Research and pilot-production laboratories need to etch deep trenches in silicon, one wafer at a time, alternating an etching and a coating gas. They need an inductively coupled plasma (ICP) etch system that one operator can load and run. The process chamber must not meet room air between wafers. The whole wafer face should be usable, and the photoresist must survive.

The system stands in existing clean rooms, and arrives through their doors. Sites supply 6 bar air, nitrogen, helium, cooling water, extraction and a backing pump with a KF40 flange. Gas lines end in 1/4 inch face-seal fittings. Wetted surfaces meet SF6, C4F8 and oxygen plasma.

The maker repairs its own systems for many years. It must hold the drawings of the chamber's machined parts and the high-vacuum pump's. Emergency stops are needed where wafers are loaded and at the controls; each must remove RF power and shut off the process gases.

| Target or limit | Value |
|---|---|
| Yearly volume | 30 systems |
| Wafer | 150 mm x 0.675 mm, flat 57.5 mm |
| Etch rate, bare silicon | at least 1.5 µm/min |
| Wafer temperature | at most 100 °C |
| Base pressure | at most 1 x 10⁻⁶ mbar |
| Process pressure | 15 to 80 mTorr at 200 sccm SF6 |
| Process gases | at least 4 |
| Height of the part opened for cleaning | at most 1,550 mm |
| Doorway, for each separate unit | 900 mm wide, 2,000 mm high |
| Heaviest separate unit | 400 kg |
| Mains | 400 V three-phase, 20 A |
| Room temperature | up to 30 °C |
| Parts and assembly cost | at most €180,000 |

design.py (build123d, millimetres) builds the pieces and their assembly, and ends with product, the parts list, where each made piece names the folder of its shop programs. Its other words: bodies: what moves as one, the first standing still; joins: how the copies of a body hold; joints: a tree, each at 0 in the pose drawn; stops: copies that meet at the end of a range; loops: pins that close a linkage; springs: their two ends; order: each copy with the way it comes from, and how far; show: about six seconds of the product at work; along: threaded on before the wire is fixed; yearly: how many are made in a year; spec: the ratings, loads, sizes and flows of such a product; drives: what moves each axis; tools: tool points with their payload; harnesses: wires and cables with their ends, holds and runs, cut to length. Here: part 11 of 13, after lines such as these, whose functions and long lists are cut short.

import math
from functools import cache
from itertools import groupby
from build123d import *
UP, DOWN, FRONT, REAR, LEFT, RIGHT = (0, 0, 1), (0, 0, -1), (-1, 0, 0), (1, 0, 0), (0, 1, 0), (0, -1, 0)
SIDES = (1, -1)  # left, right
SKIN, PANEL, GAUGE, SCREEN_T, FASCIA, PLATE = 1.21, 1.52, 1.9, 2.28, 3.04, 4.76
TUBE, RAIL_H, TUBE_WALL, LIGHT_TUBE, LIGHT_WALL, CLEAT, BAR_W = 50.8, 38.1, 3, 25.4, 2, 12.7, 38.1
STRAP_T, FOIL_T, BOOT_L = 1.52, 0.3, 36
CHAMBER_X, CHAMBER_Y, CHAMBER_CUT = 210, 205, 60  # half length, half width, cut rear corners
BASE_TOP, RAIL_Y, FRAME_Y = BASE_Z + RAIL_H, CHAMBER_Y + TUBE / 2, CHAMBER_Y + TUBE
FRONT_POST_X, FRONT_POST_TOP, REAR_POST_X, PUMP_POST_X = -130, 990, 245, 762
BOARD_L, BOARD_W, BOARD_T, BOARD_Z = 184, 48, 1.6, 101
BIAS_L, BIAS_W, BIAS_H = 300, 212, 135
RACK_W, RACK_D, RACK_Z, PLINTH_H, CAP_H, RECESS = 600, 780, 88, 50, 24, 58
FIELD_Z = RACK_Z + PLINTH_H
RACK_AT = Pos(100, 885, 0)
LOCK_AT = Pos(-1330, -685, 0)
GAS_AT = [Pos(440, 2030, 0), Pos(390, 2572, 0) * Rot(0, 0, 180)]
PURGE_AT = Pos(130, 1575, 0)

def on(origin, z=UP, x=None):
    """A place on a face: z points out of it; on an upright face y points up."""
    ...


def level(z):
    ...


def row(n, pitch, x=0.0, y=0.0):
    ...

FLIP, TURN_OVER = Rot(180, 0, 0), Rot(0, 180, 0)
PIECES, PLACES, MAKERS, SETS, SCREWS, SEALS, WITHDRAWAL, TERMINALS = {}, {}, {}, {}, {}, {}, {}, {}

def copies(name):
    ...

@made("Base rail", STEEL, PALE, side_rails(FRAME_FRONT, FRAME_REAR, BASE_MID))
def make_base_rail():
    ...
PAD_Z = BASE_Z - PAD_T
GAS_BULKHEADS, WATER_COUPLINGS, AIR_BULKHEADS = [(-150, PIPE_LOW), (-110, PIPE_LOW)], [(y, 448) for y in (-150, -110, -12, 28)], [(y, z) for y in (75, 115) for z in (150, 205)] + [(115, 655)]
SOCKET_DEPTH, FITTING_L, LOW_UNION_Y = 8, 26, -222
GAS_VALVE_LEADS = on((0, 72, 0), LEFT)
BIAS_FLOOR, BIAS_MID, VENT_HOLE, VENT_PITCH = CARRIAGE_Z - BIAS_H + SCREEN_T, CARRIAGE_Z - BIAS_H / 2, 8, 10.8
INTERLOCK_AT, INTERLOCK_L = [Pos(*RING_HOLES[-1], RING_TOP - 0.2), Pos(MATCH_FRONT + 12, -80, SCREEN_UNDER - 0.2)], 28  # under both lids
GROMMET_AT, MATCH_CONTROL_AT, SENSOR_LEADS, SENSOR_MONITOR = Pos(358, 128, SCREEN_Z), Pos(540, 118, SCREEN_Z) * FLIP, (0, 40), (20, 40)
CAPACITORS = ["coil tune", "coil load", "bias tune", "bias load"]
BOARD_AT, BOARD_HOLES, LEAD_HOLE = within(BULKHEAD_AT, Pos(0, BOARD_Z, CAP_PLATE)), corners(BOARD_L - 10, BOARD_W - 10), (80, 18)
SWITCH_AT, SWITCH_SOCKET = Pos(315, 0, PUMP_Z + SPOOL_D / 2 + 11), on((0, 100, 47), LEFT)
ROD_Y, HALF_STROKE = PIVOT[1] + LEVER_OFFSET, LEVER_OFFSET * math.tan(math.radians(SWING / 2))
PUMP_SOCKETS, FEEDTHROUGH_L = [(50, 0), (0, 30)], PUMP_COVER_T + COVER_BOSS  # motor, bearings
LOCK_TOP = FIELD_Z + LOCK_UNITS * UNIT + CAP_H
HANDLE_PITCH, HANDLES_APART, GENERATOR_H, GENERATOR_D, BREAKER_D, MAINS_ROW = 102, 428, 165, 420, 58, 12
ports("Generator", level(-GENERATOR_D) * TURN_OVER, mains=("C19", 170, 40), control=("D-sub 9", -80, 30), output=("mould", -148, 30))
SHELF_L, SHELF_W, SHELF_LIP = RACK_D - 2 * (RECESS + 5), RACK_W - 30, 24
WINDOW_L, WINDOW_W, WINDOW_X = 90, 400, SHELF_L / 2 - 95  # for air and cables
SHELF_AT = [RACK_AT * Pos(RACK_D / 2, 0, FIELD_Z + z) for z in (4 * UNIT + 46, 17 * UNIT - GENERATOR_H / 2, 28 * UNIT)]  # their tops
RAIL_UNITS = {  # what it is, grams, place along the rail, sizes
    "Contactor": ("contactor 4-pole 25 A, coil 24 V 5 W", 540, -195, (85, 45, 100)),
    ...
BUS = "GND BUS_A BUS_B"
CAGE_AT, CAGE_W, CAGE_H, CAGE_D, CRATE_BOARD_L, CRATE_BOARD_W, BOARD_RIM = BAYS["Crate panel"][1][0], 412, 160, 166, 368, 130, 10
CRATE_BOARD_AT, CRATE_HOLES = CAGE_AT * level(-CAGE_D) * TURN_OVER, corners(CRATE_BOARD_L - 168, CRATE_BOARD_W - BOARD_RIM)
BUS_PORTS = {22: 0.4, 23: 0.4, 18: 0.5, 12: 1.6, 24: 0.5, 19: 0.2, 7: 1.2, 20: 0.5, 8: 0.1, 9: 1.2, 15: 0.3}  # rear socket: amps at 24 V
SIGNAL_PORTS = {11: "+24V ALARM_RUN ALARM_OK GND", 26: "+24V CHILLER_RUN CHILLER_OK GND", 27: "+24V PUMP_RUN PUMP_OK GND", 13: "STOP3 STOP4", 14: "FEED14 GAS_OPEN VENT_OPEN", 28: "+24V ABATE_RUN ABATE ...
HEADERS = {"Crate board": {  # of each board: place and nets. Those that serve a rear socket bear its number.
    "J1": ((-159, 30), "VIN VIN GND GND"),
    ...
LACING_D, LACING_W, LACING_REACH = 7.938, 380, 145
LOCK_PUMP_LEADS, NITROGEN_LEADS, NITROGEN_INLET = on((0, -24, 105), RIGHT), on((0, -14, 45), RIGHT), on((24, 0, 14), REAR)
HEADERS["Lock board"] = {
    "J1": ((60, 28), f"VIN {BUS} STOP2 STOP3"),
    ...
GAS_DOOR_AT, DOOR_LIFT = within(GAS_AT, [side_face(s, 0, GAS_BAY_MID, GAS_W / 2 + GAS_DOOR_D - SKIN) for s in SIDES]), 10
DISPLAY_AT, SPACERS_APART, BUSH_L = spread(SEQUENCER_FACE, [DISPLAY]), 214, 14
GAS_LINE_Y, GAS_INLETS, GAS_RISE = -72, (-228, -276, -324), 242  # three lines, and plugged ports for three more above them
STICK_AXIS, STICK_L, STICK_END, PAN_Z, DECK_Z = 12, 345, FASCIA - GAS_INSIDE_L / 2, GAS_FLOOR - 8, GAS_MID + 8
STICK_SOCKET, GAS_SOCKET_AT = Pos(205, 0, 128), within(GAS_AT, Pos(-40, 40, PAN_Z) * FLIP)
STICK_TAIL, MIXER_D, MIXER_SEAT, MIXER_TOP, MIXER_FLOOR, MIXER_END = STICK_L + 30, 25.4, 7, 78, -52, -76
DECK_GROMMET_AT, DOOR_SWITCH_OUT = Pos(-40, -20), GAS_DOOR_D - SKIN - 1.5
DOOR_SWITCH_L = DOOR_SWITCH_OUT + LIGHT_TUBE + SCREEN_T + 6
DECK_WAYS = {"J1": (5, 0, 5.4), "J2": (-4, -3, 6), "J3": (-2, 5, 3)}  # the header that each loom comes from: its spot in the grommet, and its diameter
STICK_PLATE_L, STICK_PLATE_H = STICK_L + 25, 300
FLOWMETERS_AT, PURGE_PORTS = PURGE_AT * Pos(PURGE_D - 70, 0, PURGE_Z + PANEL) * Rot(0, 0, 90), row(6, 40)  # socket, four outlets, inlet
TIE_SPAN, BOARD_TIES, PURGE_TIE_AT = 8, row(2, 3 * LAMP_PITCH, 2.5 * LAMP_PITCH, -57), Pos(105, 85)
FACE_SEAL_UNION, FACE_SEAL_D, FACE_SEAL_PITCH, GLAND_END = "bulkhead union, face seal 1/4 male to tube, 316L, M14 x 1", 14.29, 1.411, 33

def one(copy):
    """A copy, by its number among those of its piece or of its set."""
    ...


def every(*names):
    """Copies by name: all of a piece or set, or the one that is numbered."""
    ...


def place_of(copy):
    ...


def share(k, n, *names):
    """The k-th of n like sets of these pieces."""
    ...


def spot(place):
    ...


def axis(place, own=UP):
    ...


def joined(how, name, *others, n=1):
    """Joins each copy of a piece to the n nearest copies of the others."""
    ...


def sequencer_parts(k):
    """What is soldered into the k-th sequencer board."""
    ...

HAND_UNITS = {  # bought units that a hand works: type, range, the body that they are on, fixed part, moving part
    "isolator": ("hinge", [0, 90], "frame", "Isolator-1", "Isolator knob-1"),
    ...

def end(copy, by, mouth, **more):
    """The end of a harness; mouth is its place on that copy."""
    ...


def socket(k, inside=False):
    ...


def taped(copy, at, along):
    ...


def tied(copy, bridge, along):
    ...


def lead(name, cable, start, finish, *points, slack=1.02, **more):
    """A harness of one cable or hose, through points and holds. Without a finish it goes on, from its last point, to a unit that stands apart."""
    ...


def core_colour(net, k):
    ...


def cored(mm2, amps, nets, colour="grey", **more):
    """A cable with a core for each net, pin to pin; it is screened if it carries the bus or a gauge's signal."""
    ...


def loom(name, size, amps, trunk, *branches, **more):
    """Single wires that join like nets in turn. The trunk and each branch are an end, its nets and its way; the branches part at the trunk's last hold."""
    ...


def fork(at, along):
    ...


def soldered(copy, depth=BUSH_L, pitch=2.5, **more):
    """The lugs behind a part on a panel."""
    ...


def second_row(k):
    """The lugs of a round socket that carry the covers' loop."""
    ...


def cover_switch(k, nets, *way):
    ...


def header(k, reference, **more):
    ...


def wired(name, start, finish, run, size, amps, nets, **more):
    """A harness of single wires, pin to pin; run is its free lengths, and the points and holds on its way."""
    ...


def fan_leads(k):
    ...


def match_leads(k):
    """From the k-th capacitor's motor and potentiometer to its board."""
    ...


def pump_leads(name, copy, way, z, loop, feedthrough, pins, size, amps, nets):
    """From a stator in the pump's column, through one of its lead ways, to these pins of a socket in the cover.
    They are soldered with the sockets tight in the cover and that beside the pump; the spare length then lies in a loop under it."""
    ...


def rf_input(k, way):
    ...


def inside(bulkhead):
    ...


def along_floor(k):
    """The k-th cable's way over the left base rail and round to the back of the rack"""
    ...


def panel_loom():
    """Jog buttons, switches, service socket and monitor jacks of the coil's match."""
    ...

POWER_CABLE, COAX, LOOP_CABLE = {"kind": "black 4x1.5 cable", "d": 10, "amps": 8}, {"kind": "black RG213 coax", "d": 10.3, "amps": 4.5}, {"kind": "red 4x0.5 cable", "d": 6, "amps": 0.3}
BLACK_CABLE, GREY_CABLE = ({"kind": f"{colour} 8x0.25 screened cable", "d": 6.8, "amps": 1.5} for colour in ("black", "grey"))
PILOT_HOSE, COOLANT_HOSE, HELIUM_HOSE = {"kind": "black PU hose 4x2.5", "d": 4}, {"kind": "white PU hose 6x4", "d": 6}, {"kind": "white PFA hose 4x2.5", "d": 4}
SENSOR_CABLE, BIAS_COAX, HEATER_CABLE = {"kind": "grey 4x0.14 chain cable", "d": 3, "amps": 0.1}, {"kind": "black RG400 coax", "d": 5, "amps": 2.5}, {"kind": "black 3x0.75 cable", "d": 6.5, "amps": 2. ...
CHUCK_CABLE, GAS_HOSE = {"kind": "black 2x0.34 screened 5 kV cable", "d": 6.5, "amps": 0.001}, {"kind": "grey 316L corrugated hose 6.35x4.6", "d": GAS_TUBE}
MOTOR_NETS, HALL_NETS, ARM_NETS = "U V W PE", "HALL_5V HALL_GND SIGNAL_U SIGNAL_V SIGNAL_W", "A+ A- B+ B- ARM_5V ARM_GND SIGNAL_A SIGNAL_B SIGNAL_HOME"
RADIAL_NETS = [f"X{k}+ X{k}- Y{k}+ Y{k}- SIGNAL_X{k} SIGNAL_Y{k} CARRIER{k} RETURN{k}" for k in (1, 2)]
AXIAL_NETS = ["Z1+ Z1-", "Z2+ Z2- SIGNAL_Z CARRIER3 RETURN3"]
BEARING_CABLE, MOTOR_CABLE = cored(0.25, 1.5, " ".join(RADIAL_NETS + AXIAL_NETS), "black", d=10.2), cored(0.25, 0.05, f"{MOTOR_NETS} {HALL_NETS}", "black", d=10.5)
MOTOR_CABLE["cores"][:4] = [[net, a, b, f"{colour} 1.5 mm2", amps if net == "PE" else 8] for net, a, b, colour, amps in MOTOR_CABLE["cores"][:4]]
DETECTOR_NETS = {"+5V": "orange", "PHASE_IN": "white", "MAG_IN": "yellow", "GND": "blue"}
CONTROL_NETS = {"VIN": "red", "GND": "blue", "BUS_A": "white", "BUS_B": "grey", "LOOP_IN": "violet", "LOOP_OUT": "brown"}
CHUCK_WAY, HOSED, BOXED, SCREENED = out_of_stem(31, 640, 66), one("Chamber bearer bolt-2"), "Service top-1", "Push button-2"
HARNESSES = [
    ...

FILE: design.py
    lead("Bias cable", BIAS_COAX, end("RF plug-4", "mould", level(40)), end("RF plug-3", "solder", level(40), fitted_in_place=True), (50, 85, 260), (150, 110, 195), (330, 145, 240), (450, 155, 286),
         {"by": "Coax gland-1", "at": spot(PLACES["Coax gland"][0] * level(3)), "along": list(REAR)}, (620, 165, 270), (655, 175, 190), (625, 180, 115), *along_floor(1)[:4], (1040, 930, 130), (950, 988, 195)),
    lead("Coil control cable", GREY_CABLE, socket(29), socket(18), (555, 150, 1050), (620, 235, 960), (730, 330, 740), (920, 470, 450), (1040, 680, 430), (1000, 850, 560)),
    *[match_leads(k) for k in range(len(CAPACITORS))],
    panel_loom(),
    wired("Coil control link", header(1, "J1"), end("Round socket-29", "solder", level(-14) * FLIP, pitch=1.6), [235, (530, 0, 1285), (545, 100, 1260)], "AWG24", 0.5, CONTROL_NETS, after=SCREENED),
    wired("Bias control link", header(2, "J1"), end("Data socket-2", "solder", level(-8) * FLIP, pitch=2.7), [74], "AWG24", 0.5, dict(list(CONTROL_NETS.items())[:4]), after="Data socket-2"),
    wired("Coil detector leads", end("RF sensor-1", "lead", Pos(*SENSOR_LEADS) * FLIP, pitch=1.3), {**header(1, "J4"), "fitted_in_place": True}, [185], "AWG26", 0.02, DETECTOR_NETS, after=SCREENED),
    wired("Bias detector leads", end("Bias detector-1", "lead", on((15, 0, LEAD_HOLE[1]), REAR), pitch=1.3), {**header(2, "J4"), "fitted_in_place": True}, [150, (85, 82, 415), (100, 80, 470)], "AWG26", 0.02, DETECTOR_NETS,
          after="Data socket-2"),
    wired("Fan leads", fan_leads(1), header(1, "J5"), [180, (470, 125, 1255), (522, 85, 1280)], "AWG24", 0.2, {"+24V": "red", "GND": "blue"}, after=SCREENED),
    wired("Bias fan leads", fan_leads(2), header(2, "J5", fitted_in_place=True), [95, (-134, 80, 485), "front", 141, "rear", 92, (78, 101, 508), (98, 88, 509)], "AWG24", 0.2, {"+24V": "red", "GND": "blue"},
          holds={name: taped("Bias match box-1", (x, BIAS_W / 2 - SCREEN_T - 1.6, BIAS_MID + 50), REAR) for name, x in (("front", -105), ("rear", 35))}, after="Data socket-2"),
    wired("Coil RF lead", end("RF sensor-1", "solder", FLIP), rf_input(1, REAR),
          [305, (598, 110, 1258), (590, 30, 1215), (560, -4, 1192), (500, -4, 1190)], "AWG12", 4.5, {"coil RF": "white"}, after="@match drive 1"),
    lead("RF monitor lead", {"kind": "black RG58 coax", "d": 5, "amps": 0.02}, end("RF sensor-1", "lead", Pos(*SENSOR_MONITOR) * FLIP), soldered("Coaxial jack-3", 10),
         (578, 90, 1304), (528, 5, 1305), (479, -80, 1304), after=SCREENED),
    wired("Bias RF lead", end("Bias detector-1", "solder", Pos(0, 8, 30)), rf_input(2, LEFT),
          [108, (33, 89, 450), (19, 93, 455), (9, 86, 436), (13, 62, 424)], "AWG14", 2.5, {"bias RF": "white"}, after="Bias detector-1"),
    {"name": "Lid interlock leads", "after": SCREENED,
     "ends": {"board": header(1, "J7"), **{f"lid{k}": end(f"Lid interlock-{k}", "lead", level(-INTERLOCK_L) * FLIP, pitch=1.3) for k in (1, 2)}},
     "holds": {"rear": taped("Match chassis-1", (440, -155.5, 1330), FRONT), "front": taped("Match chassis-1", (310, -155.5, 1320), FRONT)},
     "runs": [{"via": via, "cover": "twisted"} for via in (["board", 190, [525, -85, 1305], [500, -145, 1330], "rear", 135, "front"], ["front", 185, [240, -135, 1315], "lid1"], ["front", 125, "lid2"])],
     "wires": [[net, a, b, "AWG26 violet PTFE", 0.02] for net, a, b in (("LOOP_IN", "board.1", "lid1.1"), ("LOOP_MID", "lid1.2", "lid2.1"), ("LOOP_OUT", "lid2.2", "board.2"))]},
    pump_leads("Turbo motor leads", "Pump motor stator-1", 0, 40, (78, 270), "Hermetic socket-1", (0, 4), "AWG18", 8, MOTOR_NETS),
    pump_leads("Hall sensor leads", "Pump motor stator-1", 2, 40, (70, -270), "Hermetic socket-1", (0, -4), "AWG28", 0.02, HALL_NETS),
    *[pump_leads(f"Radial bearing leads {k}", f"Radial magnet bearing-{k}", 2 * k - 1, 34, (62, 270 * SIDES[k - 1]), "Bearing feedthrough-1", (0, 9 - 5 * k), "AWG28", 1, nets) for k, nets in enumerate(RADIAL_NETS, 1)],
    *[pump_leads(f"Axial bearing leads {k}", f"Axial magnet bearing-{k}", 2, 8, (54, 180 * SIDES[k - 1]), "Bearing feedthrough-1", (0, y), "AWG26", 1.5, nets) for k, y, nets in zip((1, 2), (8.5, -6), AXIAL_NETS)],
    wired("Arm leads", end("Arm stage-1", "lead", on((-62, 21, 30), LEFT), pitch=1.5), soldered("Hermetic socket-2", FEEDTHROUGH_L, 2), [100], "AWG24", 1,
          {net: core_colour(net, k) for k, net in enumerate(ARM_NETS.split())}, after=one("Stage screw-2")),
]


# ---------------------------------------------------------------- wiring of the cabinets; the ways are given in each cabinet's own axes

def moved(frame, *way):
    return [{**q, "at": spot(frame * Pos(*q["at"])), "along": axis(frame, q["along"])} if isinstance(q, dict) else spot(frame * Pos(*q)) for q in way]


def port(copy, role):
    by, place = TERMINALS[copy.rpartition("-")[0]][role]
    return end(copy, "ferrule", place, pitch=by[1]) if isinstance(by, tuple) else end(copy, by, place * level(BOOT_L * (by == "mould")), keyed="labels")


def board_plug(copy, reference, **more):
    """The end at a header of a cabinet's board, and its nets."""
    at, nets = HEADERS[copy.rpartition("-")[0]][reference]
    return {"board": copy, "ref": reference, "at": spot(place_of(copy) * Pos(*at, BOARD_T + HEADER_H)), "keyed": "labels", **more}, nets


def shelf_z(k):
    return SHELF_AT[k - 1].position.Z


def riser(shelf, y, way=DOWN, r=4):
    """A hold at the front edge of a shelf's window."""
    return taped(f"Rack shelf-{shelf}", (RACK_D / 2 + WINDOW_X - WINDOW_L / 2 + r, y, shelf_z(shelf) - 1), way)


def mains_riser(shelf, lane):
    """The mains keep apart, at the window's left end."""
    return taped(f"Rack shelf-{shelf}", (RACK_D / 2 + row(6, 10, WINDOW_X)[lane][0], WINDOW_W / 2 - 5, shelf_z(shelf) - 1), DOWN)


def on_generator(y, way=REAR):
    return taped("Generator-1", (420, y, shelf_z(2) + GENERATOR_H + 4), way)


def from_crate(reference, *way):
    """The trunk from a header of the crate board, over or under the lacing bar."""
    (y, z), _ = HEADERS["Crate board"][reference]
    laced = taped("Lacing bar-1", spot(CRATE_BOARD_AT * Pos(y, math.copysign(LACING_D / 2 + 3.5, z), LACING_REACH)), REAR)
    return *board_plug("Crate board-1", reference), spot(CRATE_BOARD_AT * Pos(y, z, 60)), laced, *moved(RACK_AT, *way)


def crate_lead(name, reference, mm2, amps, finish, *way):
    start, nets, *points = from_crate(reference, *way)
    return lead(name, cored(mm2, amps, nets), start, finish, *points, after=RACK_WIRED)


def socket_link(k):
    finish = soldered(f"Round socket-{k}", pitch=1.6)
    x, y, z = spot(RACK_AT.inverse() * Pos(*finish["at"]))
    return crate_lead(f"Socket link {k}", f"J{k}", 0.25, BUS_PORTS.get(k, 0.4), finish, *[(600, y, 750)] * (z > shelf_z(2)), (x - 60, y, z))


def rack_lead(name, cable, start, finish, *way, **more):
    return lead(name, cable, start, finish, *moved(RACK_AT, *way), after=RACK_WIRED, **more)


def feeder(role, mm2, amps, nets, finish, *way):
    """A mains cable from the terminal row, down through the top shelf."""
    start = {**port("Terminal row-1", role), "after": "Terminal row-1"}
    y = 0.82 * (start["at"][1] - RACK_AT.position.Y) + 14
    return rack_lead(f"{role.capitalize()} feeder", cored(mm2, amps, nets + " PE", "black"), start, finish, taped("Rack shelf-3", (565, y, shelf_z(3) + 5), REAR), (610, y, 1370), (630, y, 1300), *way)


def buttons(*branches):
    return [(soldered(f"Push button-{k}", after=f"Push button-{k}"), f"{net} GND", *moved(RACK_AT, *way)) for k, net, *way in branches]


def gas_wiring(k):
    """From the k-th sequencer down through the deck's grommet, and to its key."""
    def way(*points):
        return moved(GAS_AT[k - 1], *points)

    def down(reference):
        x, y, _ = DECK_GROMMET_AT.position + DECK_WAYS[reference][:2]
        gripped = {"by": f"Deck grommet-{k}", "at": (x, y, DECK_Z + SCREEN_T / 2), "along": DOWN}
        return *board_plug(f"Sequencer board-{k}", reference, fitted_in_place=True), *way((x, y - 40, DECK_Z + 55), (x, y - 6, DECK_Z + 28), gripped, (x, y, DECK_Z - 25))

    def on_wall(y, z, r=3):
        return taped(f"Gas service wall-{k}", (STICK_END + r, y, z), DOWN)

    start, nets, *supply = down("J1")
    switches = [end(copy, "lead", level(-DOOR_SWITCH_L) * FLIP, pitch=1.5) for copy in share(k - 1, 2, "Door switch")]
    sticks = [(end(copy, "M12 8", STICK_SOCKET, keyed="labels", fitted_in_place=True), f"FUSED {BUS} PERMIT V{2 * n + 1} V{2 * n + 2}", *way((-290, 112, 420 - 45 * n))) for n, copy in enumerate(share(k - 1, 2, "Gas stick"))]
    sticks += [(end("Nitrogen valve-2", "lead", NITROGEN_LEADS, pitch=2), "PERMIT V7", *way((-280, 70, 480), (-60, -90, 460)))] * (k == 2)
    plate, plate_top = f"Stick plate-{k}", PAN_Z + SCREEN_T + STICK_PLATE_H
    return [lead(f"Sequencer link {k}", cored(0.25, 1.2, nets), start, soldered(f"Round socket-{30 + k}", pitch=1.6), *supply,
                 *way(taped(plate, (-12, GAS_LINE_Y - STICK_AXIS - FASCIA - 3, plate_top - 10), DOWN), (20, -105, 320), (70, -95, 270), (65, -30, 240), (-25, 32, 200)), after=RACK_WIRED),
            loom(f"Stick loom {k}", "AWG24", 0.5, (*down("J2"), *way((-120, 40, 1020), (-310, 115, 960), *[on_wall(120, z) for z in range(865, 500, -115)])), *sticks, after=RACK_WIRED),
            loom(f"Gas interlock loom {k}", "AWG24", 0.5, (*down("J3"), *way((-90, -10, DECK_Z - 40), taped(f"Gas deck-{k}", (-160, 0, DECK_Z - 2), FRONT))),
                 (switches[0], "KEYED DOOR1"), (switches[1], "DOOR1 DOOR2"), (soldered(f"Extract switch-{k}", 12), "DOOR2 PERMIT", *way((-300, 0, 1050), on_wall(0, 960, 2))), after=RACK_WIRED),
            loom(f"Key leads {k}", "AWG24", 0.5, (*board_plug(f"Sequencer board-{k}", "J4"), *way((25, -100, 1236))), (soldered(f"Key switch-{k}", 28, 12), "+24V KEYED"), after=RACK_WIRED)]


def lock_lead(name, reference, amps, finish, *way):
    start, nets = board_plug("Lock board-1", reference)
    return lead(name, cored(0.34, amps, nets), start, finish, *moved(LOCK_AT, *way), after=RACK_WIRED)


def up_lock_post(s):
    return [taped(every("Lock post")[SIDES.index(s)], (RACK_D - POST_INSIDE + 3.5, s * 250, z), UP) for z in range(440, 800, 110)]


def purge_port(k, by="fitting"):
    return end("Purge flowmeters-1", by, Pos(*PURGE_PORTS[k], -14) * FLIP)


def mixer_outlet(k):
    return end(f"Gas manifold-{k}", "fitting", level(MIXER_END) * FLIP)


def to_inlet(name, hose, start, k, *way):
    """A line over the floor, under rack and module, and up to the k-th gas inlet."""
    x, y = 492 - 14 * k, GAS_BULKHEADS[k - 1][0]
    return lead(name, hose, start, end(f"Gas line nut-{k}", "fitting", level(GLAND_END)), *way, (x - 70, 1475, 14), (x - 70, 1200, 4), (x - 50, 640, 4), (x - 20, 497, 14),
                taped("Foot bar-1", (x, RAIL_Y, PAD_Z - hose["d"] / 2), RIGHT), (x + 30, 80, 8), (630, y + 100, 8), (700 - 20 * k, y + 25, 55), (660 - 15 * k, y, 118), after=RACK_WIRED)


def to_left(k, y, z):
    """The k-th cable's way from its socket on the rack down to the floor, and off to the left."""
    return [(960 + 20 * k, y + 15, z - 30), (1040 + 15 * k, 1090, 380), (1040 + 15 * k, 1180, 40), (1000 + 15 * k, 1300, 4)]


HEADER_H, POST_INSIDE, RACK_WIRED, PHASES = 7, (RACK_D + SHELF_L) / 2, "Isolator block-1", "L1 L2 L3 N"
SWITCHED_NETS = "GENERATOR_L GENERATOR_N BIAS_L BIAS_N PRIMARY_L1 PRIMARY_L2 PUMP_L1 PUMP_L2 PUMP_L3"
STANDING_NETS = "SUPPLY_L SUPPLY_N SECONDARY_L SECONDARY_N DRIVE_L OUTLET_L HEATER_L"
HARNESSES += [
    rack_lead("Site cable", cored(4, 10, PHASES + " PE", "black", d=18), port("Isolator block-1", "line"), None, (580, -45, 1677), (515, -115, 1669), (580, -185, 1661), (670, -172, 1661),
              {"by": "Mains gland-1", "at": spot(RACK_AT.inverse() * PLACES["Mains gland"][0]), "along": REAR}, (765, -172, 1661.3), slack=1),
    rack_lead("Isolator link", cored(4, 10, PHASES, "black"), port("Isolator block-1", "load"), port("Main breaker-1", "line"), (600, -45, 1637), (565, 0, 1657), (605, 40, 1689)),
    rack_lead("Contactor line", cored(4, 10, PHASES, "black"), port("Main breaker-1", "load"), port("Contactor-1", "line"), (600, 95, 1622), (590, -40, 1530), (590, -160, 1460), (540, -195, 1435)),
    rack_lead("Contactor load", cored(4, 10, PHASES, "black"), port("Contactor-1", "load"), port("Breaker row-1", "line"), (310, -190, 1440), (190, -158, 1515)),
    rack_lead("Control line", cored(4, 3, PHASES, "black"), port("Main breaker-1", "control"), port("Breaker row-2", "line"), (570, 150, 1637), (390, 0, 1660), (210, -140, 1695), slack=1),
    loom("Switched circuits", "2.5 mm2", 8, (port("Breaker row-1", "load"), SWITCHED_NETS, *moved(RACK_AT, (180, 70, 1455), taped("Rack shelf-3", (290, 95, shelf_z(3) + 7), REAR))),
         (port("Terminal row-1", "switched"), SWITCHED_NETS), after=RACK_WIRED),
    loom("Control circuits", "2.5 mm2", 8, (port("Breaker row-2", "load"), STANDING_NETS, *moved(RACK_AT, (175, 80, 1625), (205, 150, 1430), taped("Rack shelf-3", (290, 165, shelf_z(3) + 6), REAR))),
         (port("Terminal row-1", "control"), STANDING_NETS), after=RACK_WIRED),
    loom("Main earth", "4 mm2", 0, (port("Isolator block-1", "earth"), "PE", *moved(RACK_AT, (620, -80, 1617), (480, 60, 1535))), (port("Terminal row-1", "earth"), "PE"), after=RACK_WIRED),
    loom("Frame earth", "4 mm2", 0, (port("Terminal row-1", "frame"), "PE", *moved(RACK_AT, (440, 68, 1470), (490, 62, 1450))), (end(one("Earth screw-1"), "ring M4", on((0, 0, 0), LEFT, UP)), "PE"), after=RACK_WIRED),
    rack_lead("Supply feeder", cored(1.5, 2.4, "SUPPLY_L SUPPLY_N PE", "black"), port("Terminal row-1", "supply"), port("Power supply-1", "line"), (425, 100, 1530), (415, 20, 1605), (425, -75, 1580)),
    loom("Rack fan lead", "AWG22", 0.9, from_crate("J32", (530, 18, 600), (580, 15, 480), riser(1, 15), (560, 5, 290), (480, -40, 190), taped("Rack plinth-1", (455, -20, FIELD_Z + 2), LEFT)),
         *[(port(fan, "line"), "FANS GND") for fan in every("Rack fan")], after=RACK_WIRED),
    feeder("generator", 2.5, 8, "GENERATOR_L GENERATOR_N", port("Generator-1", "mains"), (600, 165, 1020), (575, 168, 945)),
    feeder("outlets", 1.5, 6, "OUTLET_L SECONDARY_N", port("Outlet strip-1", "line"), mains_riser(2, 0), (600, 185, 720), (640, 172, 676)),
    feeder("bias", 1.5, 2.6, "BIAS_L BIAS_N", port("Bias generator-1", "mains"), mains_riser(2, 1), (615, 205, 540), (595, 200, 475)),
    feeder("drive", 1.5, 4, "DRIVE_L SECONDARY_N", port("Pump drive-1", "mains"), mains_riser(2, 2), (625, 180, 540), (615, 80, 455), (580, -30, 462)),
    feeder("pump", 1.5, 3, "PUMP_L1 PUMP_L2 PUMP_L3", soldered("Power socket-2", pitch=5), mains_riser(2, 5), (645, 185, 520), (630, 100, 420), (650, 15, 396)),
    feeder("primary", 2.5, 7.5, "PRIMARY_L1 PRIMARY_L2", port("Transformer-1", "line"), mains_riser(2, 3), mains_riser(1, 3), (605, 150, 260), (460, -15, 238)),
    feeder("secondary", 2.5, 13, "SECONDARY_L SECONDARY_N", port("Transformer-1", "load"), mains_riser(2, 4), mains_riser(1, 4), (615, 180, 240), (460, 35, 232)),
    # The second controller is the over-temperature limit of the first.
    feeder("heater", 0.75, 2.9, "HEATER_L SECONDARY_N", port("Heater controller-2", "line"), (560, 100, 1270), taped("Rack shelf-3", (400, 130, shelf_z(3) - GAUGE - 3.5), FRONT), (280, 140, 1300), (200, 141, 1218)),
    rack_lead("Limiter link", cored(0.75, 2.9, "LIMITED_L SECONDARY_N PE", "black"), port("Heater controller-2", "load"), port("Heater controller-1", "line"), (210, 125, 1185), (260, 20, 1240), (210, -90, 1314)),
    rack_lead("Heater link", cored(0.75, 2.9, "L N PE", "black"), port("Heater controller-1", "load"), soldered("Heater socket-2", pitch=4), (210, -90, 1265), (320, 10, 1020), on_generator(25), (550, 25, 955), riser(2, 25),
              (590, 80, 610), (650, 145, 550)),
    rack_lead("Chuck link", CHUCK_CABLE, port("Chuck supply-1", "output"), end("Chuck socket-2", "mould", level(-BUSH_L) * FLIP), (570, 0, 1432), riser(3, 0), riser(2, 0), (600, 70, 660), (655, 145, 602)),
    rack_lead("Coil RF link", COAX, port("Generator-1", "output"), end("RF jack-1", "mould", level(-BUSH_L) * FLIP), (565, -148, 905), riser(2, -148, r=5.5), riser(1, -165, r=5.5), (610, -185, 305)),
    rack_lead("Bias RF link", BIAS_COAX, port("Bias generator-1", "output"), end("RF jack-2", "mould", level(-BUSH_L) * FLIP), (590, 145, 390), (610, 120, 260), (655, 106, 203)),
    rack_lead("Pump link", MOTOR_CABLE, port("Pump drive-1", "output"), soldered("Power socket-1", fitted_in_place=True), (570, -95, 403), (660, -152, 394)),
    rack_lead("Pump bearing link", BEARING_CABLE, port("Pump drive-1", "bearings"), soldered("Bearing socket-1", pitch=0.8, fitted_in_place=True), (570, -88, 432), (655, -77, 396)),
    rack_lead("Pump head link", GREY_CABLE, port("Pump display-1", "head"), port("Pump drive-1", "head"), (260, 130, 1280), (330, -10, 1030), on_generator(-25), (550, -25, 955), riser(2, -25), (590, -25, 520), (565, -38, 445)),
    rack_lead("Pump service link", GREY_CABLE, port("Pump drive-1", "service"), end("Data socket-3", "mould", level(-8) * FLIP), (575, -25, 400), (615, 60, 340), (660, 100, 317)),
    rack_lead("Bias service link", GREY_CABLE, port("Bias generator-1", "service"), end("Data socket-4", "mould", level(-8) * FLIP), (630, 215, 407)),
    rack_lead("Gauge link", cored(0.25, 0.1, "+24V GND SIGNAL RETURN"), port("Gauge display-1", "gauge"), soldered("Round socket-17", pitch=1.6),
              (245, -25, 1275), (330, -48, 1025), on_generator(-50), (550, -50, 955), riser(2, -50), (600, -50, 660), (655, -50, 603)),
    rack_lead("Manometer link", cored(0.25, 0.6, "+24V GND SIGNAL RETURN"), port("Pressure controller-1", "gauge"), soldered("Round socket-16", pitch=1.6),
              on_generator(-128), (555, -128, 960), riser(2, -128), (600, -115, 660), (655, -102, 603)),
    rack_lead("Throttle link", GREY_CABLE, port("Pressure controller-1", "valve"), socket(21, True), on_generator(-168), (555, -166, 960), riser(2, -164), (600, -140, 610), (655, -104, 551)),
    crate_lead("Crate supply", "J1", 1, 6, port("Power supply-1", "load"), (560, -115, 700), riser(2, -105, UP), riser(3, -105, UP), (560, -105, 1440)),
    crate_lead("Drives loop", "J33", 1, 7, port("Safety relay-1", "drives"), (565, -100, 700), riser(2, -94, UP), riser(3, -118, UP), (560, -125, 1440)),
    crate_lead("Generator control", "J4", 0.25, 0.05, port("Generator-1", "control"), (555, -88, 680), riser(2, -80, UP), (565, -80, 905)),
    crate_lead("Pump drive control", "J5", 0.25, 0.05, port("Pump drive-1", "control"), (540, -92, 600), (565, -88, 495)),
    crate_lead("Bias generator control", "J6", 0.25, 0.05, port("Bias generator-1", "control"), (550, 110, 590), (590, 145, 495)),
    *[socket_link(k) for k in (*BUS_PORTS, *SIGNAL_PORTS) if k not in (13, 23)],
    loom("Stop loop link", "AWG24", 0.05, from_crate("J13", fork((630, 80, 725), REAR)), (soldered("Round socket-13", pitch=1.6), "STOP3 COVERS"), (second_row(14), "COVERS STOP4"), after=RACK_WIRED),
    loom("Spare sockets", "AWG24", 0.4, from_crate("J23", fork((560, -70, 600), (0.8, 0.3, -0.5))),
         *[(soldered(f"Round socket-{k}", pitch=1.6), f"FEED23 {BUS}", *moved(RACK_AT, *way)) for k, way in ((10, [(630, -60, 640), (645, -46, 815)]), (23, []), (25, []))], after=RACK_WIRED),
    loom("Safety loom", "AWG22", 0.7, from_crate("J2", (555, -175, 680), riser(2, -178, UP), riser(3, -135, UP), (560, -135, 1530), fork((500, -135, 1570), FRONT)),
         (port("Safety relay-1", "control"), "PANEL GND STOP1 STOP4 START READY COIL"), (port("Contactor-1", "control"), "COIL GND"), (port("Chuck supply-1", "control"), "COIL GND CHUCK_ON"), after=RACK_WIRED),
    loom("Control panel loom", "AWG22", 2.3, from_crate("J30", (555, 88, 680), riser(2, 80, UP), (540, 60, 1300), *[taped("Rack shelf-3", (x, 40, shelf_z(3) - GAUGE - 4), FRONT) for x in (450, 300)]),
         (port("Pressure controller-1", "control"), f"THROTTLE {BUS}"), *[(port(copy, "control"), f"PANEL {BUS}") for copy in every("Panel meter", "Gauge display", "Pump display")],
         *[(port(copy, "control"), "BUS_A BUS_B") for copy in every("Heater controller")],
         (soldered("Stop switch-1", 40, 8), "STOP1 STOP2"), *buttons(*[(k + 2, f"KEY{k}") for k in range(1, 6)]), after=RACK_WIRED),
    loom("Breaker panel loom", "AWG24", 0.05, from_crate("J31", (555, 168, 680), riser(2, 172, UP), riser(3, 45, UP), (550, 120, 1480), (490, 240, 1430),
                                                         *[taped("Rack shelf-3", (x, 250, shelf_z(3) + 3), FRONT) for x in (400, 230)]),
         *buttons(*[(k + 2, f"KEY{k}") for k in range(6, 11)], (13, "START")), after=RACK_WIRED),
    loom("Supply front loom", "AWG24", 0.05, (*board_plug("Crate board-1", "J3"), *moved(RACK_AT, (275, -172, 670), (270, -175, 740), taped("Card cage-1", (RECESS + CAGE_D - 1, -175, CAGE_AT.position.Z + CAGE_H / 2 + 3.5), FRONT))),
         (port("Supply meter-1", "control"), "+24V GND"), *buttons((14, "KEY11", (125, -155, 714), (108, -157, 700)), (15, "KEY12", (125, -192, 714), (106, -190, 695))), after=RACK_WIRED),
    *gas_wiring(1), *gas_wiring(2),
    loom("Purge door loom", "AWG24 flex", 0.5, (*board_plug("Purge board-1", "J1"), *moved(PURGE_AT, (50, -120, 504), (35, -30, 503)), *[tied("Purge board-1", PLACES["Purge board"][0] * Pos(*at, BOARD_T), LEFT) for at in BOARD_TIES],
                                                *moved(PURGE_AT, (32, 162, 485), (65, 150, 420), (25, 125, 340), (25, 107, 285)), tied("Purge box-1", FLOWMETERS_AT * PURGE_TIE_AT, REAR)),
         (port("Purge flowmeters-1", "control"), HEADERS["Purge board"]["J1"][1]), after="@purge front"),
    lock_lead("Lock link", "J1", 1.6, soldered("Round socket-30", pitch=1.8), (270, -62, 350), (330, -55, 360), (385, -10, 280), (425, 55, 170), taped("Rack plinth-2", (495, 80, FIELD_Z + 3.5), REAR),
              (570, 100, 175), (650, 120, 232)),
    lock_lead("Arm drive link", "J2", 1, port("Arm drive-1", "control"), (272, -100, 345), (335, -105, 340), (362, -90, 280), (330, -30, 235), (255, 50, 245)),
    loom("Lock loom", "AWG22", 0.5, (*board_plug("Lock board-1", "J3"), *moved(LOCK_AT, (135, -135, 345), (85, -225, 395), *up_lock_post(-1), (85, -250, 900), (125, -250, 975),
                                                                              taped("Lock cap-1", (205, -245, LOCK_TOP - FASCIA - 3), REAR),
                                                                              taped("Lock body-1", (290, -150, LOCK_TOP - 3.5), LEFT))),
         (end("Lock pump valve-1", "lead", LOCK_PUMP_LEADS, pitch=2), "+24V PUMP", *moved(LOCK_AT, (285, -85, 985), (255, -40, 925))),
         (end("Nitrogen valve-1", "lead", NITROGEN_LEADS, pitch=2), "+24V VENT", *moved(LOCK_AT, (298, -90, 995), (332, -52, 972))),
         (end("Vacuum switch-2", "M8 4", SWITCH_SOCKET), "+24V PRESSURE GND VACUUM_OK", *moved(LOCK_AT, (300, -95, 975), (360, -70, 925), (450, -110, 925), (505, -115, 950))),
         (soldered("Stop switch-2", 40, 8), "STOP2 STOP3", *moved(LOCK_AT, (275, -70, 995), (200, -45, 970), (150, -100, 910))), after=RACK_WIRED),
    lead("Arm cable", cored(0.25, 1, ARM_NETS), port("Arm drive-1", "motor"), end("Hermetic socket-2", "M23 9", level(20)),
         *moved(LOCK_AT, (142, 135, 245), (105, 220, 262), (72, 250, 350), *up_lock_post(1), (85, 225, 845), (135, 135, 862)), after=RACK_WIRED),

    # Between the cabinets, in the product's axes
    loom("Gas valve leads", "AWG22", 0.4, (soldered("Round socket-5", pitch=1.8), SIGNAL_PORTS[14], (470, -30, 200), (330, -180, 250), taped("Rear post-2", (REAR_POST_X, 2 - CHAMBER_Y, 250), FRONT)),
         *[(end(f"Gas valve-{k}", "lead", GAS_VALVE_LEADS, pitch=2), f"FEED14 {net}") for k, net in enumerate(("GAS_OPEN", "VENT_OPEN"), 1)], after=BOXED),
    loom("Cover switch leads", "AWG24", 0.05, (second_row(5), "COVERS STOP4", (480, -22, 165), (380, -70, 115), taped("Base cross rail-2", (REAR_POST_X, -90, BASE_TOP + 2), FRONT), (90, -85, 98),
                                               taped("Base rail-2", (-40, -213, BASE_TOP + 2), FRONT), taped("Front post-2", (FRONT_POST_X + 12, 2 - CHAMBER_Y, 150), UP)),
         cover_switch(2, "COVERS COVER1", (-118, -175, 215)), cover_switch(3, "COVER1 COVER2", (-105, -180, 195)),
         cover_switch(1, "COVER2 STOP4", (-135, -175, 175), *[taped("Base cross rail-1", (-172, y, BASE_TOP + 2), LEFT) for y in (-110, 0, 110)], (-150, 150, 190)), after=BOXED),
    loom("Module earth", "10 mm2", 0, (end(one("Bond screw-1"), "ring M6", on((0, 0, 0), REAR, UP)), "PE", (921, 152, 715), (905, 165, 640),
                                       *[taped("Pump post-1", (PUMP_POST_X + TUBE / 2 + 3.5, RAIL_Y, z), DOWN) for z in (500, 360, 220)], (835, 310, 115), (930, 460, 45), (975, 640, 12), (975, 840, 6), (920, 930, 130)),
         (end(one("Bond screw-2"), "ring M6", on((0, 0, 0), FRONT, UP)), "PE", (850, 985, 175)), after=RACK_WIRED),
    lead("Gas valve cable", GREY_CABLE, socket(5), socket(14), (640, 0, 178), (660, 80, 160), (600, 160, 105), *along_floor(-1), (1080, 989, 560), (970, 989, 720)),
    lead("Purge cable", GREY_CABLE, socket(20), purge_port(0, "M12 8"), *to_left(0, 985, 600), (800, 1475, 4), (360, 1478, 6), (278, 1475, 90)),
    lead("Gas cabinet cable 1", GREY_CABLE, socket(7), socket(31), *to_left(1, 939, 829), (950, 1980, 4), (800, 2070, 4), (470, 2070, 4), (412, 2070, 25)),
    lead("Gas cabinet cable 2", GREY_CABLE, socket(9), socket(32), *to_left(2, 1033, 829), (960, 2440, 4), (800, 2532, 4), (500, 2532, 4), (442, 2532, 25)),
    lead("Lock cable", GREY_CABLE, socket(12), socket(30), (970, 875, 700), (1150, 820, 350), (1190, 720, 30), (1100, 570, 12), (800, 520, 4), (100, 480, 4), (-300, 350, 4), (-430, -200, 4), (-420, -480, 30), (-480, -560, 215), slack=1.005),
    lead("Pump nitrogen hose", PILOT_HOSE, purge_port(1), inside("Air bulkhead-3"), (280, 1512, 60), (330, 1450, 3), (340, 1200, 2), (340, 340, 2), taped("Foot bar-1", (340, RAIL_Y, PAD_Z - 2), RIGHT),
         (360, 150, 70), (460, 116, 145), slack=0.99, after=RACK_WIRED),
    lead("Line purge hose", PILOT_HOSE, purge_port(4), end("Nitrogen valve-2", "fitting", NITROGEN_INLET), (272, 1645, 60), (280, 1760, 2), (260, 2500, 2),
         *moved(GAS_AT[1], (115, -58, 8), (52, -72, 70), (46, -72, 135), (80, -72, 250), (120, -72, 380)), after=RACK_WIRED),
    lead("Gas link line", GAS_HOSE, mixer_outlet(2), end("Inlet fitting-3", "fitting", level(FITTING_L)), (352, 2642, 120), (354, 2620, 40), (360, 2540, 4), (350, 2110, 4),
         *moved(GAS_AT[0], (-30, 5, 4), (35, -20, 25), (42, -63, 90), (42, -66, 140), (48, -45, 230), (50, 15, 400), (48, 10, 500), (42, -45, 520)), after=RACK_WIRED),
    to_inlet("Process gas line", GAS_HOSE, mixer_outlet(1), 1, (480, 1954, 120), (478, 1932, 40), (460, 1850, 4)),
    to_inlet("Vent nitrogen hose", PILOT_HOSE, purge_port(3), 2, (280, 1595, 60), (350, 1570, 4)),
    lead("Lock nitrogen hose", PILOT_HOSE, purge_port(2), end("Nitrogen valve-1", "fitting", NITROGEN_INLET), (265, 1550, 60), (200, 1490, 3), (0, 1250, 2), (-330, 400, 2), (-470, -300, 2), (-600, -630, 4),
         *moved(LOCK_AT, (655, 30, 60), taped("Rack plinth-2", (648, 20, FIELD_Z - 2), UP), *[taped("Lock post-4", (POST_INSIDE - 2, -255, z), UP) for z in range(545, 900, 145)], (650, -220, 950), (450, -135, 992)), after=RACK_WIRED),
]


def within_cabinet(k, *names):
    return [join for name in names for copy in share(k, 2, name) for join in joined("weld", copy, *share(k, 2, "Gas leg"), n=2)]


def join_all(how, names, *others, n=1):
    return [join for name in names for join in joined(how, name, *others, n=n)]


KF_FLANGES = {16: [("Gauge valve-1", "Gauge nipple-1"), ("Gauge nipple-1", "Manometer-1")],
              25: [("Gauge port-1", "Cold cathode gauge-1"), ("Gauge port-2", "Gauge valve-1"), ("Roughing branch-1", "Roughing valve-1"), ("Roughing valve-1", "Roughing branch-2")],
              40: [("Pump exhaust-1", "Foreline flange-1"), ("Foreline flange-2", "Foreline valve-1"), ("Foreline valve-1", "Foreline flange-3")]}
FRAME_JOINS = (joined("weld", "Base cross rail", "Base rail", n=2) + join_all("weld", ["Top cross rail", "Pump shelf"], "Top rail", n=2) + joined("weld", "Manifold bar", "Rear post", n=2)
               + join_all("weld", ["Base rail cap", "Front post", "Rear post", "Pump post", "Foot bar", *every("Knee")[:4]], "Base rail") + join_all("weld", ["Top rail cap", "Pump post", *every("Knee")[4:]], "Top rail")
               + joined("weld", "Foot pad", "Base cross rail") + joined("weld", "Knee", "Pump post") + joined("weld", "Chamber bearer", "Rear post") + joined("weld", "Cover lug", "Front post")
               + joined("weld", "Cover bulge", "Left lower cover")
               + [[f"{line}-{n}", f"{fitting}-{k}", "crimp"] for k, supply in ((1, "Gas supply pipe"), (2, "Vent supply pipe"))
                  for line, n, *fittings in (("Gas elbow", k, "Inlet fitting", "Gas union"), ("Gas riser", k, "Gas valve", "Gas union"), (supply, 1, "Gas valve", "Gas inlet")) for fitting in fittings])
ELECTRODE_JOINS = (joined("weld", "Stem", "Stem flange") + joined("weld", "Lift bellows", "Bellows foot") + joined("weld", "Pin bellows", "Pin flange") + join_all("braze", ["Platen", "Platen tube"], "Platen underplate")
                   + joined("glue", "Lift pin", "Pin spider") + join_all("glue", ["Chuck", "Platen"], "Chuck base") + joined("glue", "Chuck electrode", "Chuck") + joined("glue", "Chuck contact", "Platen")
                   + joined("solder", "Bias inductor", "Capacitor strap-3", "Feed socket", n=2) + joined("rests", "Edge ring", "Platen") + joined("rests", "Bellows liner", "Bellows foot")
                   + join_all("crimp", ["Platen union", "Helium union"], "Platen tube") + joined("glue", "Gate seal", "Slit gate") + joined("press", "Gate pad", "Slit gate") + joined("press", "Floor dowel", "Floor flange"))

SOURCE_JOINS = (joined("solder", "Coil", "Capacitor strap-1", "Coil earth strap", n=2) + joined("rests", "Source tube", "Source foot") + joined("glue", "Lid heater", "Source top ring")
                + joined("crimp", "Coil union", "Coil") + joined("weld", "Drilling plug-1", "Source top ring") + joined("weld", "Drilling plug-2", "Source lid")
                + joined("weld", "Front screen", "Screen top") + joined("weld", "Screen cleat-1", "Left screen") + joined("weld", "Screen cleat-2", "Right screen")
                + joined("weld", "Match chassis", *every("Match corner bar")[:2], n=2) + joined("snap", "Trimmer plug", "Match lid"))
VACUUM_JOINS = (join_all("weld", ["Spool flange", "Roughing branch-1", "Switch boss-1", "Relief boss"], "Spool tube") + joined("weld", "Switch boss-2", "Foreline tee") + join_all("weld", share(0, 2, "Foreline flange"), "Foreline pipe")
                + join_all("weld", share(1, 2, "Foreline flange"), "Foreline tee") + joined("weld", "Roughing pipe", "Roughing branch-2", "Foreline tee", n=2)
                + joined("glue", "Disc seal", "Valve ring") + joined("weld", "Valve crank", "Valve shaft") + joined("press", "Clevis pin", "Valve actuator rod")
                + joined("press", "Valve bearing", "Crank housing") + joined("press", "Valve bearing inner", "Valve shaft")
                + [[f"KF{size} clamp half-{2 * k + half}", flange, "clamp"] for size, pairs in KF_FLANGES.items() for k, pair in enumerate(pairs) for half in (1, 2) for flange in pair])
PUMP_JOINS = (joined("weld", "Inlet screen", "Pump case") + joined("weld", "Drilling plug-3", "Pump base") + joined("press", "Drag stator", "Pump base")
              + join_all("glue", ["Radial magnet bearing", "Axial magnet bearing", "Pump motor stator"], "Pump column")
              + joined("press", "Touchdown bearing", "Pump column", "Column cap") + join_all("press", ["Pump motor rotor", "Thrust disc", "Pump rotor"], "Pump shaft"))
RACK_JOINS = (join_all("weld", ["Rack post", "Lock post", "Rack sill", "Jack lug"], "Rack plinth") + join_all("weld", ["Rack post", "Lock post", "Cap brow"], "Rack cap", "Lock cap")
              + joined("weld", "Card cage", "Crate panel", "Card guide", "Lacing bar", n=4) + joined("solder", "Card socket", "Crate board") + [[f"Lock drawer-{k}", f"Lock drawer panel-{k}", "weld"] for k in (1, 2)]
              + joined("glue", "Lock lid seal", "Lock lid") + joined("glue", "Dock seal", "Lock body")
              + join_all("snap", ["Heater controller", "Panel meter", "Gauge display", "Pump display"], "Control panel") + join_all("snap", RAIL_UNITS, "Mounting rail") + joined("snap", "Rack fan", "Rack plinth-1")
              + joined("snap", "Supply meter", "Supply front") + joined("snap", "Pressure controller", "Controller panel") + joined("snap", "Outlet strip", "Middle socket panel")
              + joined("linked", "Key ring", "Spare key") + joined("linked", "Key ring", "Key", "Stop key"))
GAS_JOINS = ([join for k in (0, 1) for join in within_cabinet(k, "Gas low rail", "Gas middle rail", "Gas top rail", "Gas middle tie", "Gas top tie", "Gas service wall", "Gas end wall")
              + join_all("solder", sequencer_parts(k), f"Sequencer board-{k + 1}") + joined("weld", f"Stick plate-{k + 1}", *share(k, 2, "Gas floor", "Gas service wall"), n=2)]
             + joined("weld", "Gas low tie", "Gas leg", n=2) + joined("weld", "Gas floor", "Gas low rail", n=2) + joined("weld", "Gas roof", "Gas top rail", n=2)
             + joined("weld", "Gas deck", "Gas middle rail", n=2) + joined("weld", "Gas deck", "Gas middle tie", n=2)
             + joined("crimp", "Gas stick", "Gas bulkhead") + joined("weld", "Gas stick", "Gas manifold") + joined("weld", "Door hook", "Gas middle rail", "Gas low rail")
             + joined("solder", "Sequencer display", "Sequencer board") + joined("snap", "Sequencer board", "Board spacer", n=2) + joined("solder", "Purge lamp", "Purge board")
             + joined("weld", "Duct stub", "Gas service wall")
             + joined("weld", "Purge hinge pin", "Purge box") + joined("weld", "Purge hinge eye", "Purge door") + joined("weld", "Stand upright", "Stand runner") + joined("weld", "Stand upright", "Purge box"))

LID_UNDONE = {f"lid screw {k + 1}": 26 * 360 for k in range(len(PLACES["Lid screw"]))}  # they come right out
BODIES = {
    "frame": [],
    "electrode lift": every("Lift cylinder rod", "Lift rod screw", "Lift carriage", "Ball bushing", "Bushing screw", "Stem", "Stem screw", "Stem flange", "Stem seal", "Bowl screw", "Electrode bowl", "Bowl seal", "Baffle",
                            "Baffle screw", "Electrode insulator", "Platen seal", "Platen screw", "Platen underplate", "Platen", "Platen tube", "Chuck", "Chuck base", "Chuck electrode", "Chuck contact", "Edge ring",
                            "Pin flange", "Pin flange seal", "Pin flange screw", "Pin bellows", "Pin cylinder", "Pin cylinder screw", "Hose clamp", "Hose clamp screw",
                            "Bias feed rod", "Bias match box", "Bias box screw", "Data socket-2", "Bias inductor", "Feed socket", "Bias detector", "Detector nut", "RF plug-4", "Earthing screw-2",
                            "Platen union", "Helium union", "Chuck filter", "Bracket post-2", "Bracket post-3", "Feed post")
    + share(1, 2, "Data socket screw", "Tune capacitor", "Load capacitor", "Capacitor screw", "Capacitor bracket", "Bracket screw", "Capacitor strap", "Strap screw",
            "Motor plate screw", "Match motor plate", "Match motor", "Match motor screw", "Match board", "Match board screw", "Match fan", "Fan screw"),
    "wafer pins": every("Pin cylinder rod", "Pin push rod", "Pin spider", "Lift pin"),
    "wafer": every("Wafer"),
    "slit gate": every("Slit gate", "Gate pad", "Gate seal", "Gate cylinder rod"),
    "source lid": every("Source lid", "Lid seal", "Drilling plug-2", "Gas plate", "Gas plate screw"),
    **{name: [screw] for name, screw in zip(LID_UNDONE, every("Lid screw"))},
    "valve rod": every("Valve actuator rod", "Clevis pin"),
    "pendulum": every("Valve shaft", "Valve crank", "Valve disc", "Disc washer", "Disc screw", "Valve bearing inner"),
    "valve ring": every("Valve ring", "Collar seal", "Nose seal", "Disc seal"),
    "turbo rotor": every("Pump shaft", "Pump rotor", "Rotor screw", "Thrust disc", "Pump motor rotor"),
    **{name: [f"{name.split()[1].capitalize()} capacitor shaft-{k // 2 + 1}"] + share(k, len(CAPACITORS), "Capacitor coupling", "Coupling screw", "Match motor shaft") for k, name in enumerate(CAPACITORS)},
    "lock lid": every("Lock lid", "Lock lid seal", "Lid hinge leaf", "Lid hinge leaf screw"),
    "transfer arm": every("Arm carriage", "Arm blade", "Blade screw"),
    **{f"gas door {k}": [door] for k, door in enumerate(every("Gas door"), 1)},
    "purge door": every("Purge door", "Purge hinge eye", "Purge door lock", "Purge lamp", "Purge board", "Escutcheon"),
    **{name: [moving] for name, (*_, moving) in HAND_UNITS.items()},
}
BODIES["stop button 2"] += ["Stop key-1", "Key ring-2", "Spare key-2"]
BODIES["key 2"] += ["Key ring-1", "Spare key-1"]
ROD_STROKE, LID_LIFT, GAS_DOORS = round(2 * HALF_STROKE, 1), 250, range(1, len(GAS_DOOR_AT) + 1)


def drive(name, fixed, moving, rated, peak, speed, brake=False):
    return {"joint": name, "by": [fixed, moving], "rated": rated, "peak": peak, "speed": speed, "brake": brake}


def mate(copy, standard, face):
    return [copy, standard, spot(face), axis(face)]


def water(inlet, outlet):
    return {"of": "water", "bar": 4, "in": spot(inlet), "out": spot(outlet), "bore": 4}


if __name__ == "__main__":
    assembly = Compound(children=[
        *copies("Base rail"),  # Base rail
        *copies("Base rail cap"),  # Base rail cap
        *copies("Base cross rail"),  # Base cross rail
        *copies("Front post"),  # Front post
        *copies("Rear post"),  # Rear post
        *copies("Cap screw M10x20"),  # Cap screw M10x20
        *copies("Cap screw M8x45"),  # Cap screw M8x45
        *copies("Chamber bearer"),  # Chamber bearer
        *copies("Pump post"),  # Pump post
        *copies("Knee"),  # Knee
        *copies("Top rail"),  # Top rail
        *copies("Top rail cap"),  # Top rail cap
        *copies("Top cross rail"),  # Top cross rail
        *copies("Pump shelf"),  # Pump shelf
        *copies("Foot bar"),  # Foot bar
        *copies("Foot pad"),  # Foot pad
        *copies("Levelling foot"),  # Levelling foot
        *copies("Front foot"),  # Front foot
        *copies("Castor"),  # Castor
        *copies("Button head screw M4x8"),  # Button head screw M4x8
        *copies("Cover lug"),  # Cover lug
        *copies("Cover switch"),  # Cover switch
        *copies("Cover stay"),  # Cover stay
        *copies("Front cover"),  # Front cover
        *copies("Right lower cover"),  # Right lower cover
        *copies("Left lower cover"),  # Left lower cover
        *copies("Cover bulge"),  # Cover bulge
        *copies("Right upper cover"),  # Right upper cover
        *copies("Left upper cover"),  # Left upper cover
        *copies("Cap screw M5x12"),  # Cap screw M5x12
        *copies("Right service skin"),  # Right service skin
        *copies("Left service skin"),  # Left service skin
        *copies("Service panel"),  # Service panel
        *copies("Service top"),  # Service top
        *copies("Water coupling"),  # Water coupling
        *copies("Air bulkhead"),  # Air bulkhead
        *copies("Extract stub"),  # Extract stub
        *copies("Inlet fitting"),  # Inlet fitting
        *copies("Gas union"),  # Gas union
        *copies("Gas valve"),  # Gas valve
        *copies("Gas elbow"),  # Gas elbow
        *copies("Gas riser"),  # Gas riser
        *copies("Gas supply pipe"),  # Gas supply pipe
        *copies("Vent supply pipe"),  # Vent supply pipe
        *copies("Cap screw M5x20"),  # Cap screw M5x20
        *copies("Cap screw M4x12"),  # Cap screw M4x12
        *copies("O-ring seal 42x3"),  # O-ring seal 42x3
        *copies("O-ring seal 28x3"),  # O-ring seal 28x3
        *copies("O-ring seal 348x5"),  # O-ring seal 348x5
        *copies("O-ring seal 8x2"),  # O-ring seal 8x2
        *copies("Chamber"),  # Chamber
        *copies("Lifting hole plug"),  # Lifting hole plug
        *copies("Viewport window"),  # Viewport window
        *copies("Viewport cushion"),  # Viewport cushion
        *copies("Viewport filter"),  # Viewport filter
        *copies("Viewport ring"),  # Viewport ring
        *copies("Gauge port"),  # Gauge port
        *copies("Gauge valve"),  # Gauge valve
        *copies("Gauge nipple"),  # Gauge nipple
        *copies("Manometer"),  # Manometer
        *copies("Manometer cap"),  # Manometer cap
        *copies("Cold cathode gauge"),  # Cold cathode gauge
        *copies("Cap screw M6x25"),  # Cap screw M6x25
        *copies("Cap screw M8x25"),  # Cap screw M8x25
        *copies("Cap screw M10x35"),  # Cap screw M10x35
        *copies("Cap screw M6x35 PEEK"),  # Cap screw M6x35 PEEK
        *copies("Cap screw M3x16"),  # Cap screw M3x16
        *copies("O-ring seal 380x5"),  # O-ring seal 380x5
        *copies("O-ring seal 148x4"),  # O-ring seal 148x4
        *copies("O-ring seal 15.5x2.5"),  # O-ring seal 15.5x2.5
        *copies("O-ring seal 100x3"),  # O-ring seal 100x3
        *copies("O-ring seal 44.5x1.5"),  # O-ring seal 44.5x1.5
        *copies("Floor flange"),  # Floor flange
        *copies("Dowel pin"),  # Dowel pin
        *copies("Wall heater"),  # Wall heater
        *copies("Wall probe"),  # Wall probe
        *copies("Slit gate"),  # Slit gate
        *copies("Gate pad"),  # Gate pad
        *copies("Gate seal"),  # Gate seal
        *copies("Gate cylinder"),  # Gate cylinder
        *copies("Gate cylinder rod"),  # Gate cylinder rod
        *copies("Lift cylinder"),  # Lift cylinder
        *copies("Lift cylinder rod"),  # Lift cylinder rod
        *copies("Guide rod"),  # Guide rod
        *copies("Lift stop"),  # Lift stop
        *copies("Ball bushing"),  # Ball bushing
        *copies("Lift carriage"),  # Lift carriage
        *copies("Hose clamp"),  # Hose clamp
        *copies("Bellows foot"),  # Bellows foot
        *copies("Lift bellows"),  # Lift bellows
        *copies("Bellows liner"),  # Bellows liner
        *copies("Stem"),  # Stem
        *copies("Stem flange"),  # Stem flange
        *copies("Electrode bowl"),  # Electrode bowl
        *copies("Baffle"),  # Baffle
        *copies("Electrode insulator"),  # Electrode insulator
        *copies("Platen underplate"),  # Platen underplate
        *copies("Platen"),  # Platen
        *copies("Platen tube"),  # Platen tube
        *copies("Platen union"),  # Platen union
        *copies("Helium union"),  # Helium union
        *copies("Chuck base"),  # Chuck base
        *copies("Chuck electrode"),  # Chuck electrode
        *copies("Chuck"),  # Chuck
        *copies("Chuck contact"),  # Chuck contact
        *copies("Chuck filter"),  # Chuck filter
        *copies("Edge ring"),  # Edge ring
        *copies("Wafer"),  # Wafer
        *copies("Lift pin"),  # Lift pin
        *copies("Pin spider"),  # Pin spider
        *copies("Pin bellows"),  # Pin bellows
        *copies("Pin flange"),  # Pin flange
        *copies("Pin push rod"),  # Pin push rod
        *copies("Pin cylinder"),  # Pin cylinder
        *copies("Pin cylinder rod"),  # Pin cylinder rod
        *copies("Bias feed rod"),  # Bias feed rod
        *copies("Bias match box"),  # Bias match box
        *copies("Manifold bar"),  # Manifold bar
        *copies("Air manifold"),  # Air manifold
        *copies("Water flow switch"),  # Water flow switch
        *copies("Air regulator"),  # Air regulator
        *copies("Pan head screw M4x10"),  # Pan head screw M4x10
        *copies("Helium controller"),  # Helium controller
        *copies("Cap screw M6x40"),  # Cap screw M6x40
        *copies("Cap screw M4x16 PEEK"),  # Cap screw M4x16 PEEK
        *copies("Pan head screw M5x10"),  # Pan head screw M5x10
        *copies("Cap screw M4x12 ceramic Al2O3"),  # Cap screw M4x12 ceramic Al2O3
        *copies("Source foot"),  # Source foot
        *copies("Source tube"),  # Source tube
        *copies("Source pillar"),  # Source pillar
        *copies("Gas pillar"),  # Gas pillar
        *copies("Source top ring"),  # Source top ring
        *copies("Drilling plug"),  # Drilling plug
        *copies("Lid heater"),  # Lid heater
        *copies("Lid interlock"),  # Lid interlock
        *copies("Coil"),  # Coil
        *copies("Coil union"),  # Coil union
        *copies("Coil post"),  # Coil post
        *copies("Coil clamp"),  # Coil clamp
        *copies("Front screen"),  # Front screen
        *copies("Left screen"),  # Left screen
        *copies("Right screen"),  # Right screen
        *copies("Screen cleat"),  # Screen cleat
        *copies("Screen top"),  # Screen top
        *copies("Lid buffer"),  # Lid buffer
        *copies("Source lid"),  # Source lid
        *copies("Gas plate"),  # Gas plate
        *copies("Pan head screw M3x8"),  # Pan head screw M3x8
        *copies("Pan head screw M4x30"),  # Pan head screw M4x30
        *copies("Match chassis"),  # Match chassis
        *copies("Hose grommet"),  # Hose grommet
        *copies("Match corner bar"),  # Match corner bar
        *copies("Match bridge"),  # Match bridge
        *copies("Match lid"),  # Match lid
        *copies("Vent mesh"),  # Vent mesh
        *copies("Trimmer plug"),  # Trimmer plug
        *copies("Match back"),  # Match back
        *copies("Connector plate"),  # Connector plate
        *copies("Match switch"),  # Match switch
        *copies("Match fan"),  # Match fan
        *copies("RF sensor"),  # RF sensor
        *copies("Set screw M4x6"),  # Set screw M4x6
        *copies("Pan head screw M6x8"),  # Pan head screw M6x8
        *copies("Tune capacitor"),  # Tune capacitor
        *copies("Tune capacitor shaft"),  # Tune capacitor shaft
        *copies("Load capacitor"),  # Load capacitor
        *copies("Load capacitor shaft"),  # Load capacitor shaft
        *copies("Capacitor strap"),  # Capacitor strap
        *copies("Capacitor bracket"),  # Capacitor bracket
        *copies("Padding capacitor"),  # Padding capacitor
        *copies("Bracket post"),  # Bracket post
        *copies("Feed post"),  # Feed post
        *copies("Coil earth strap"),  # Coil earth strap
        *copies("Bias inductor"),  # Bias inductor
        *copies("Feed socket"),  # Feed socket
        *copies("Bias detector"),  # Bias detector
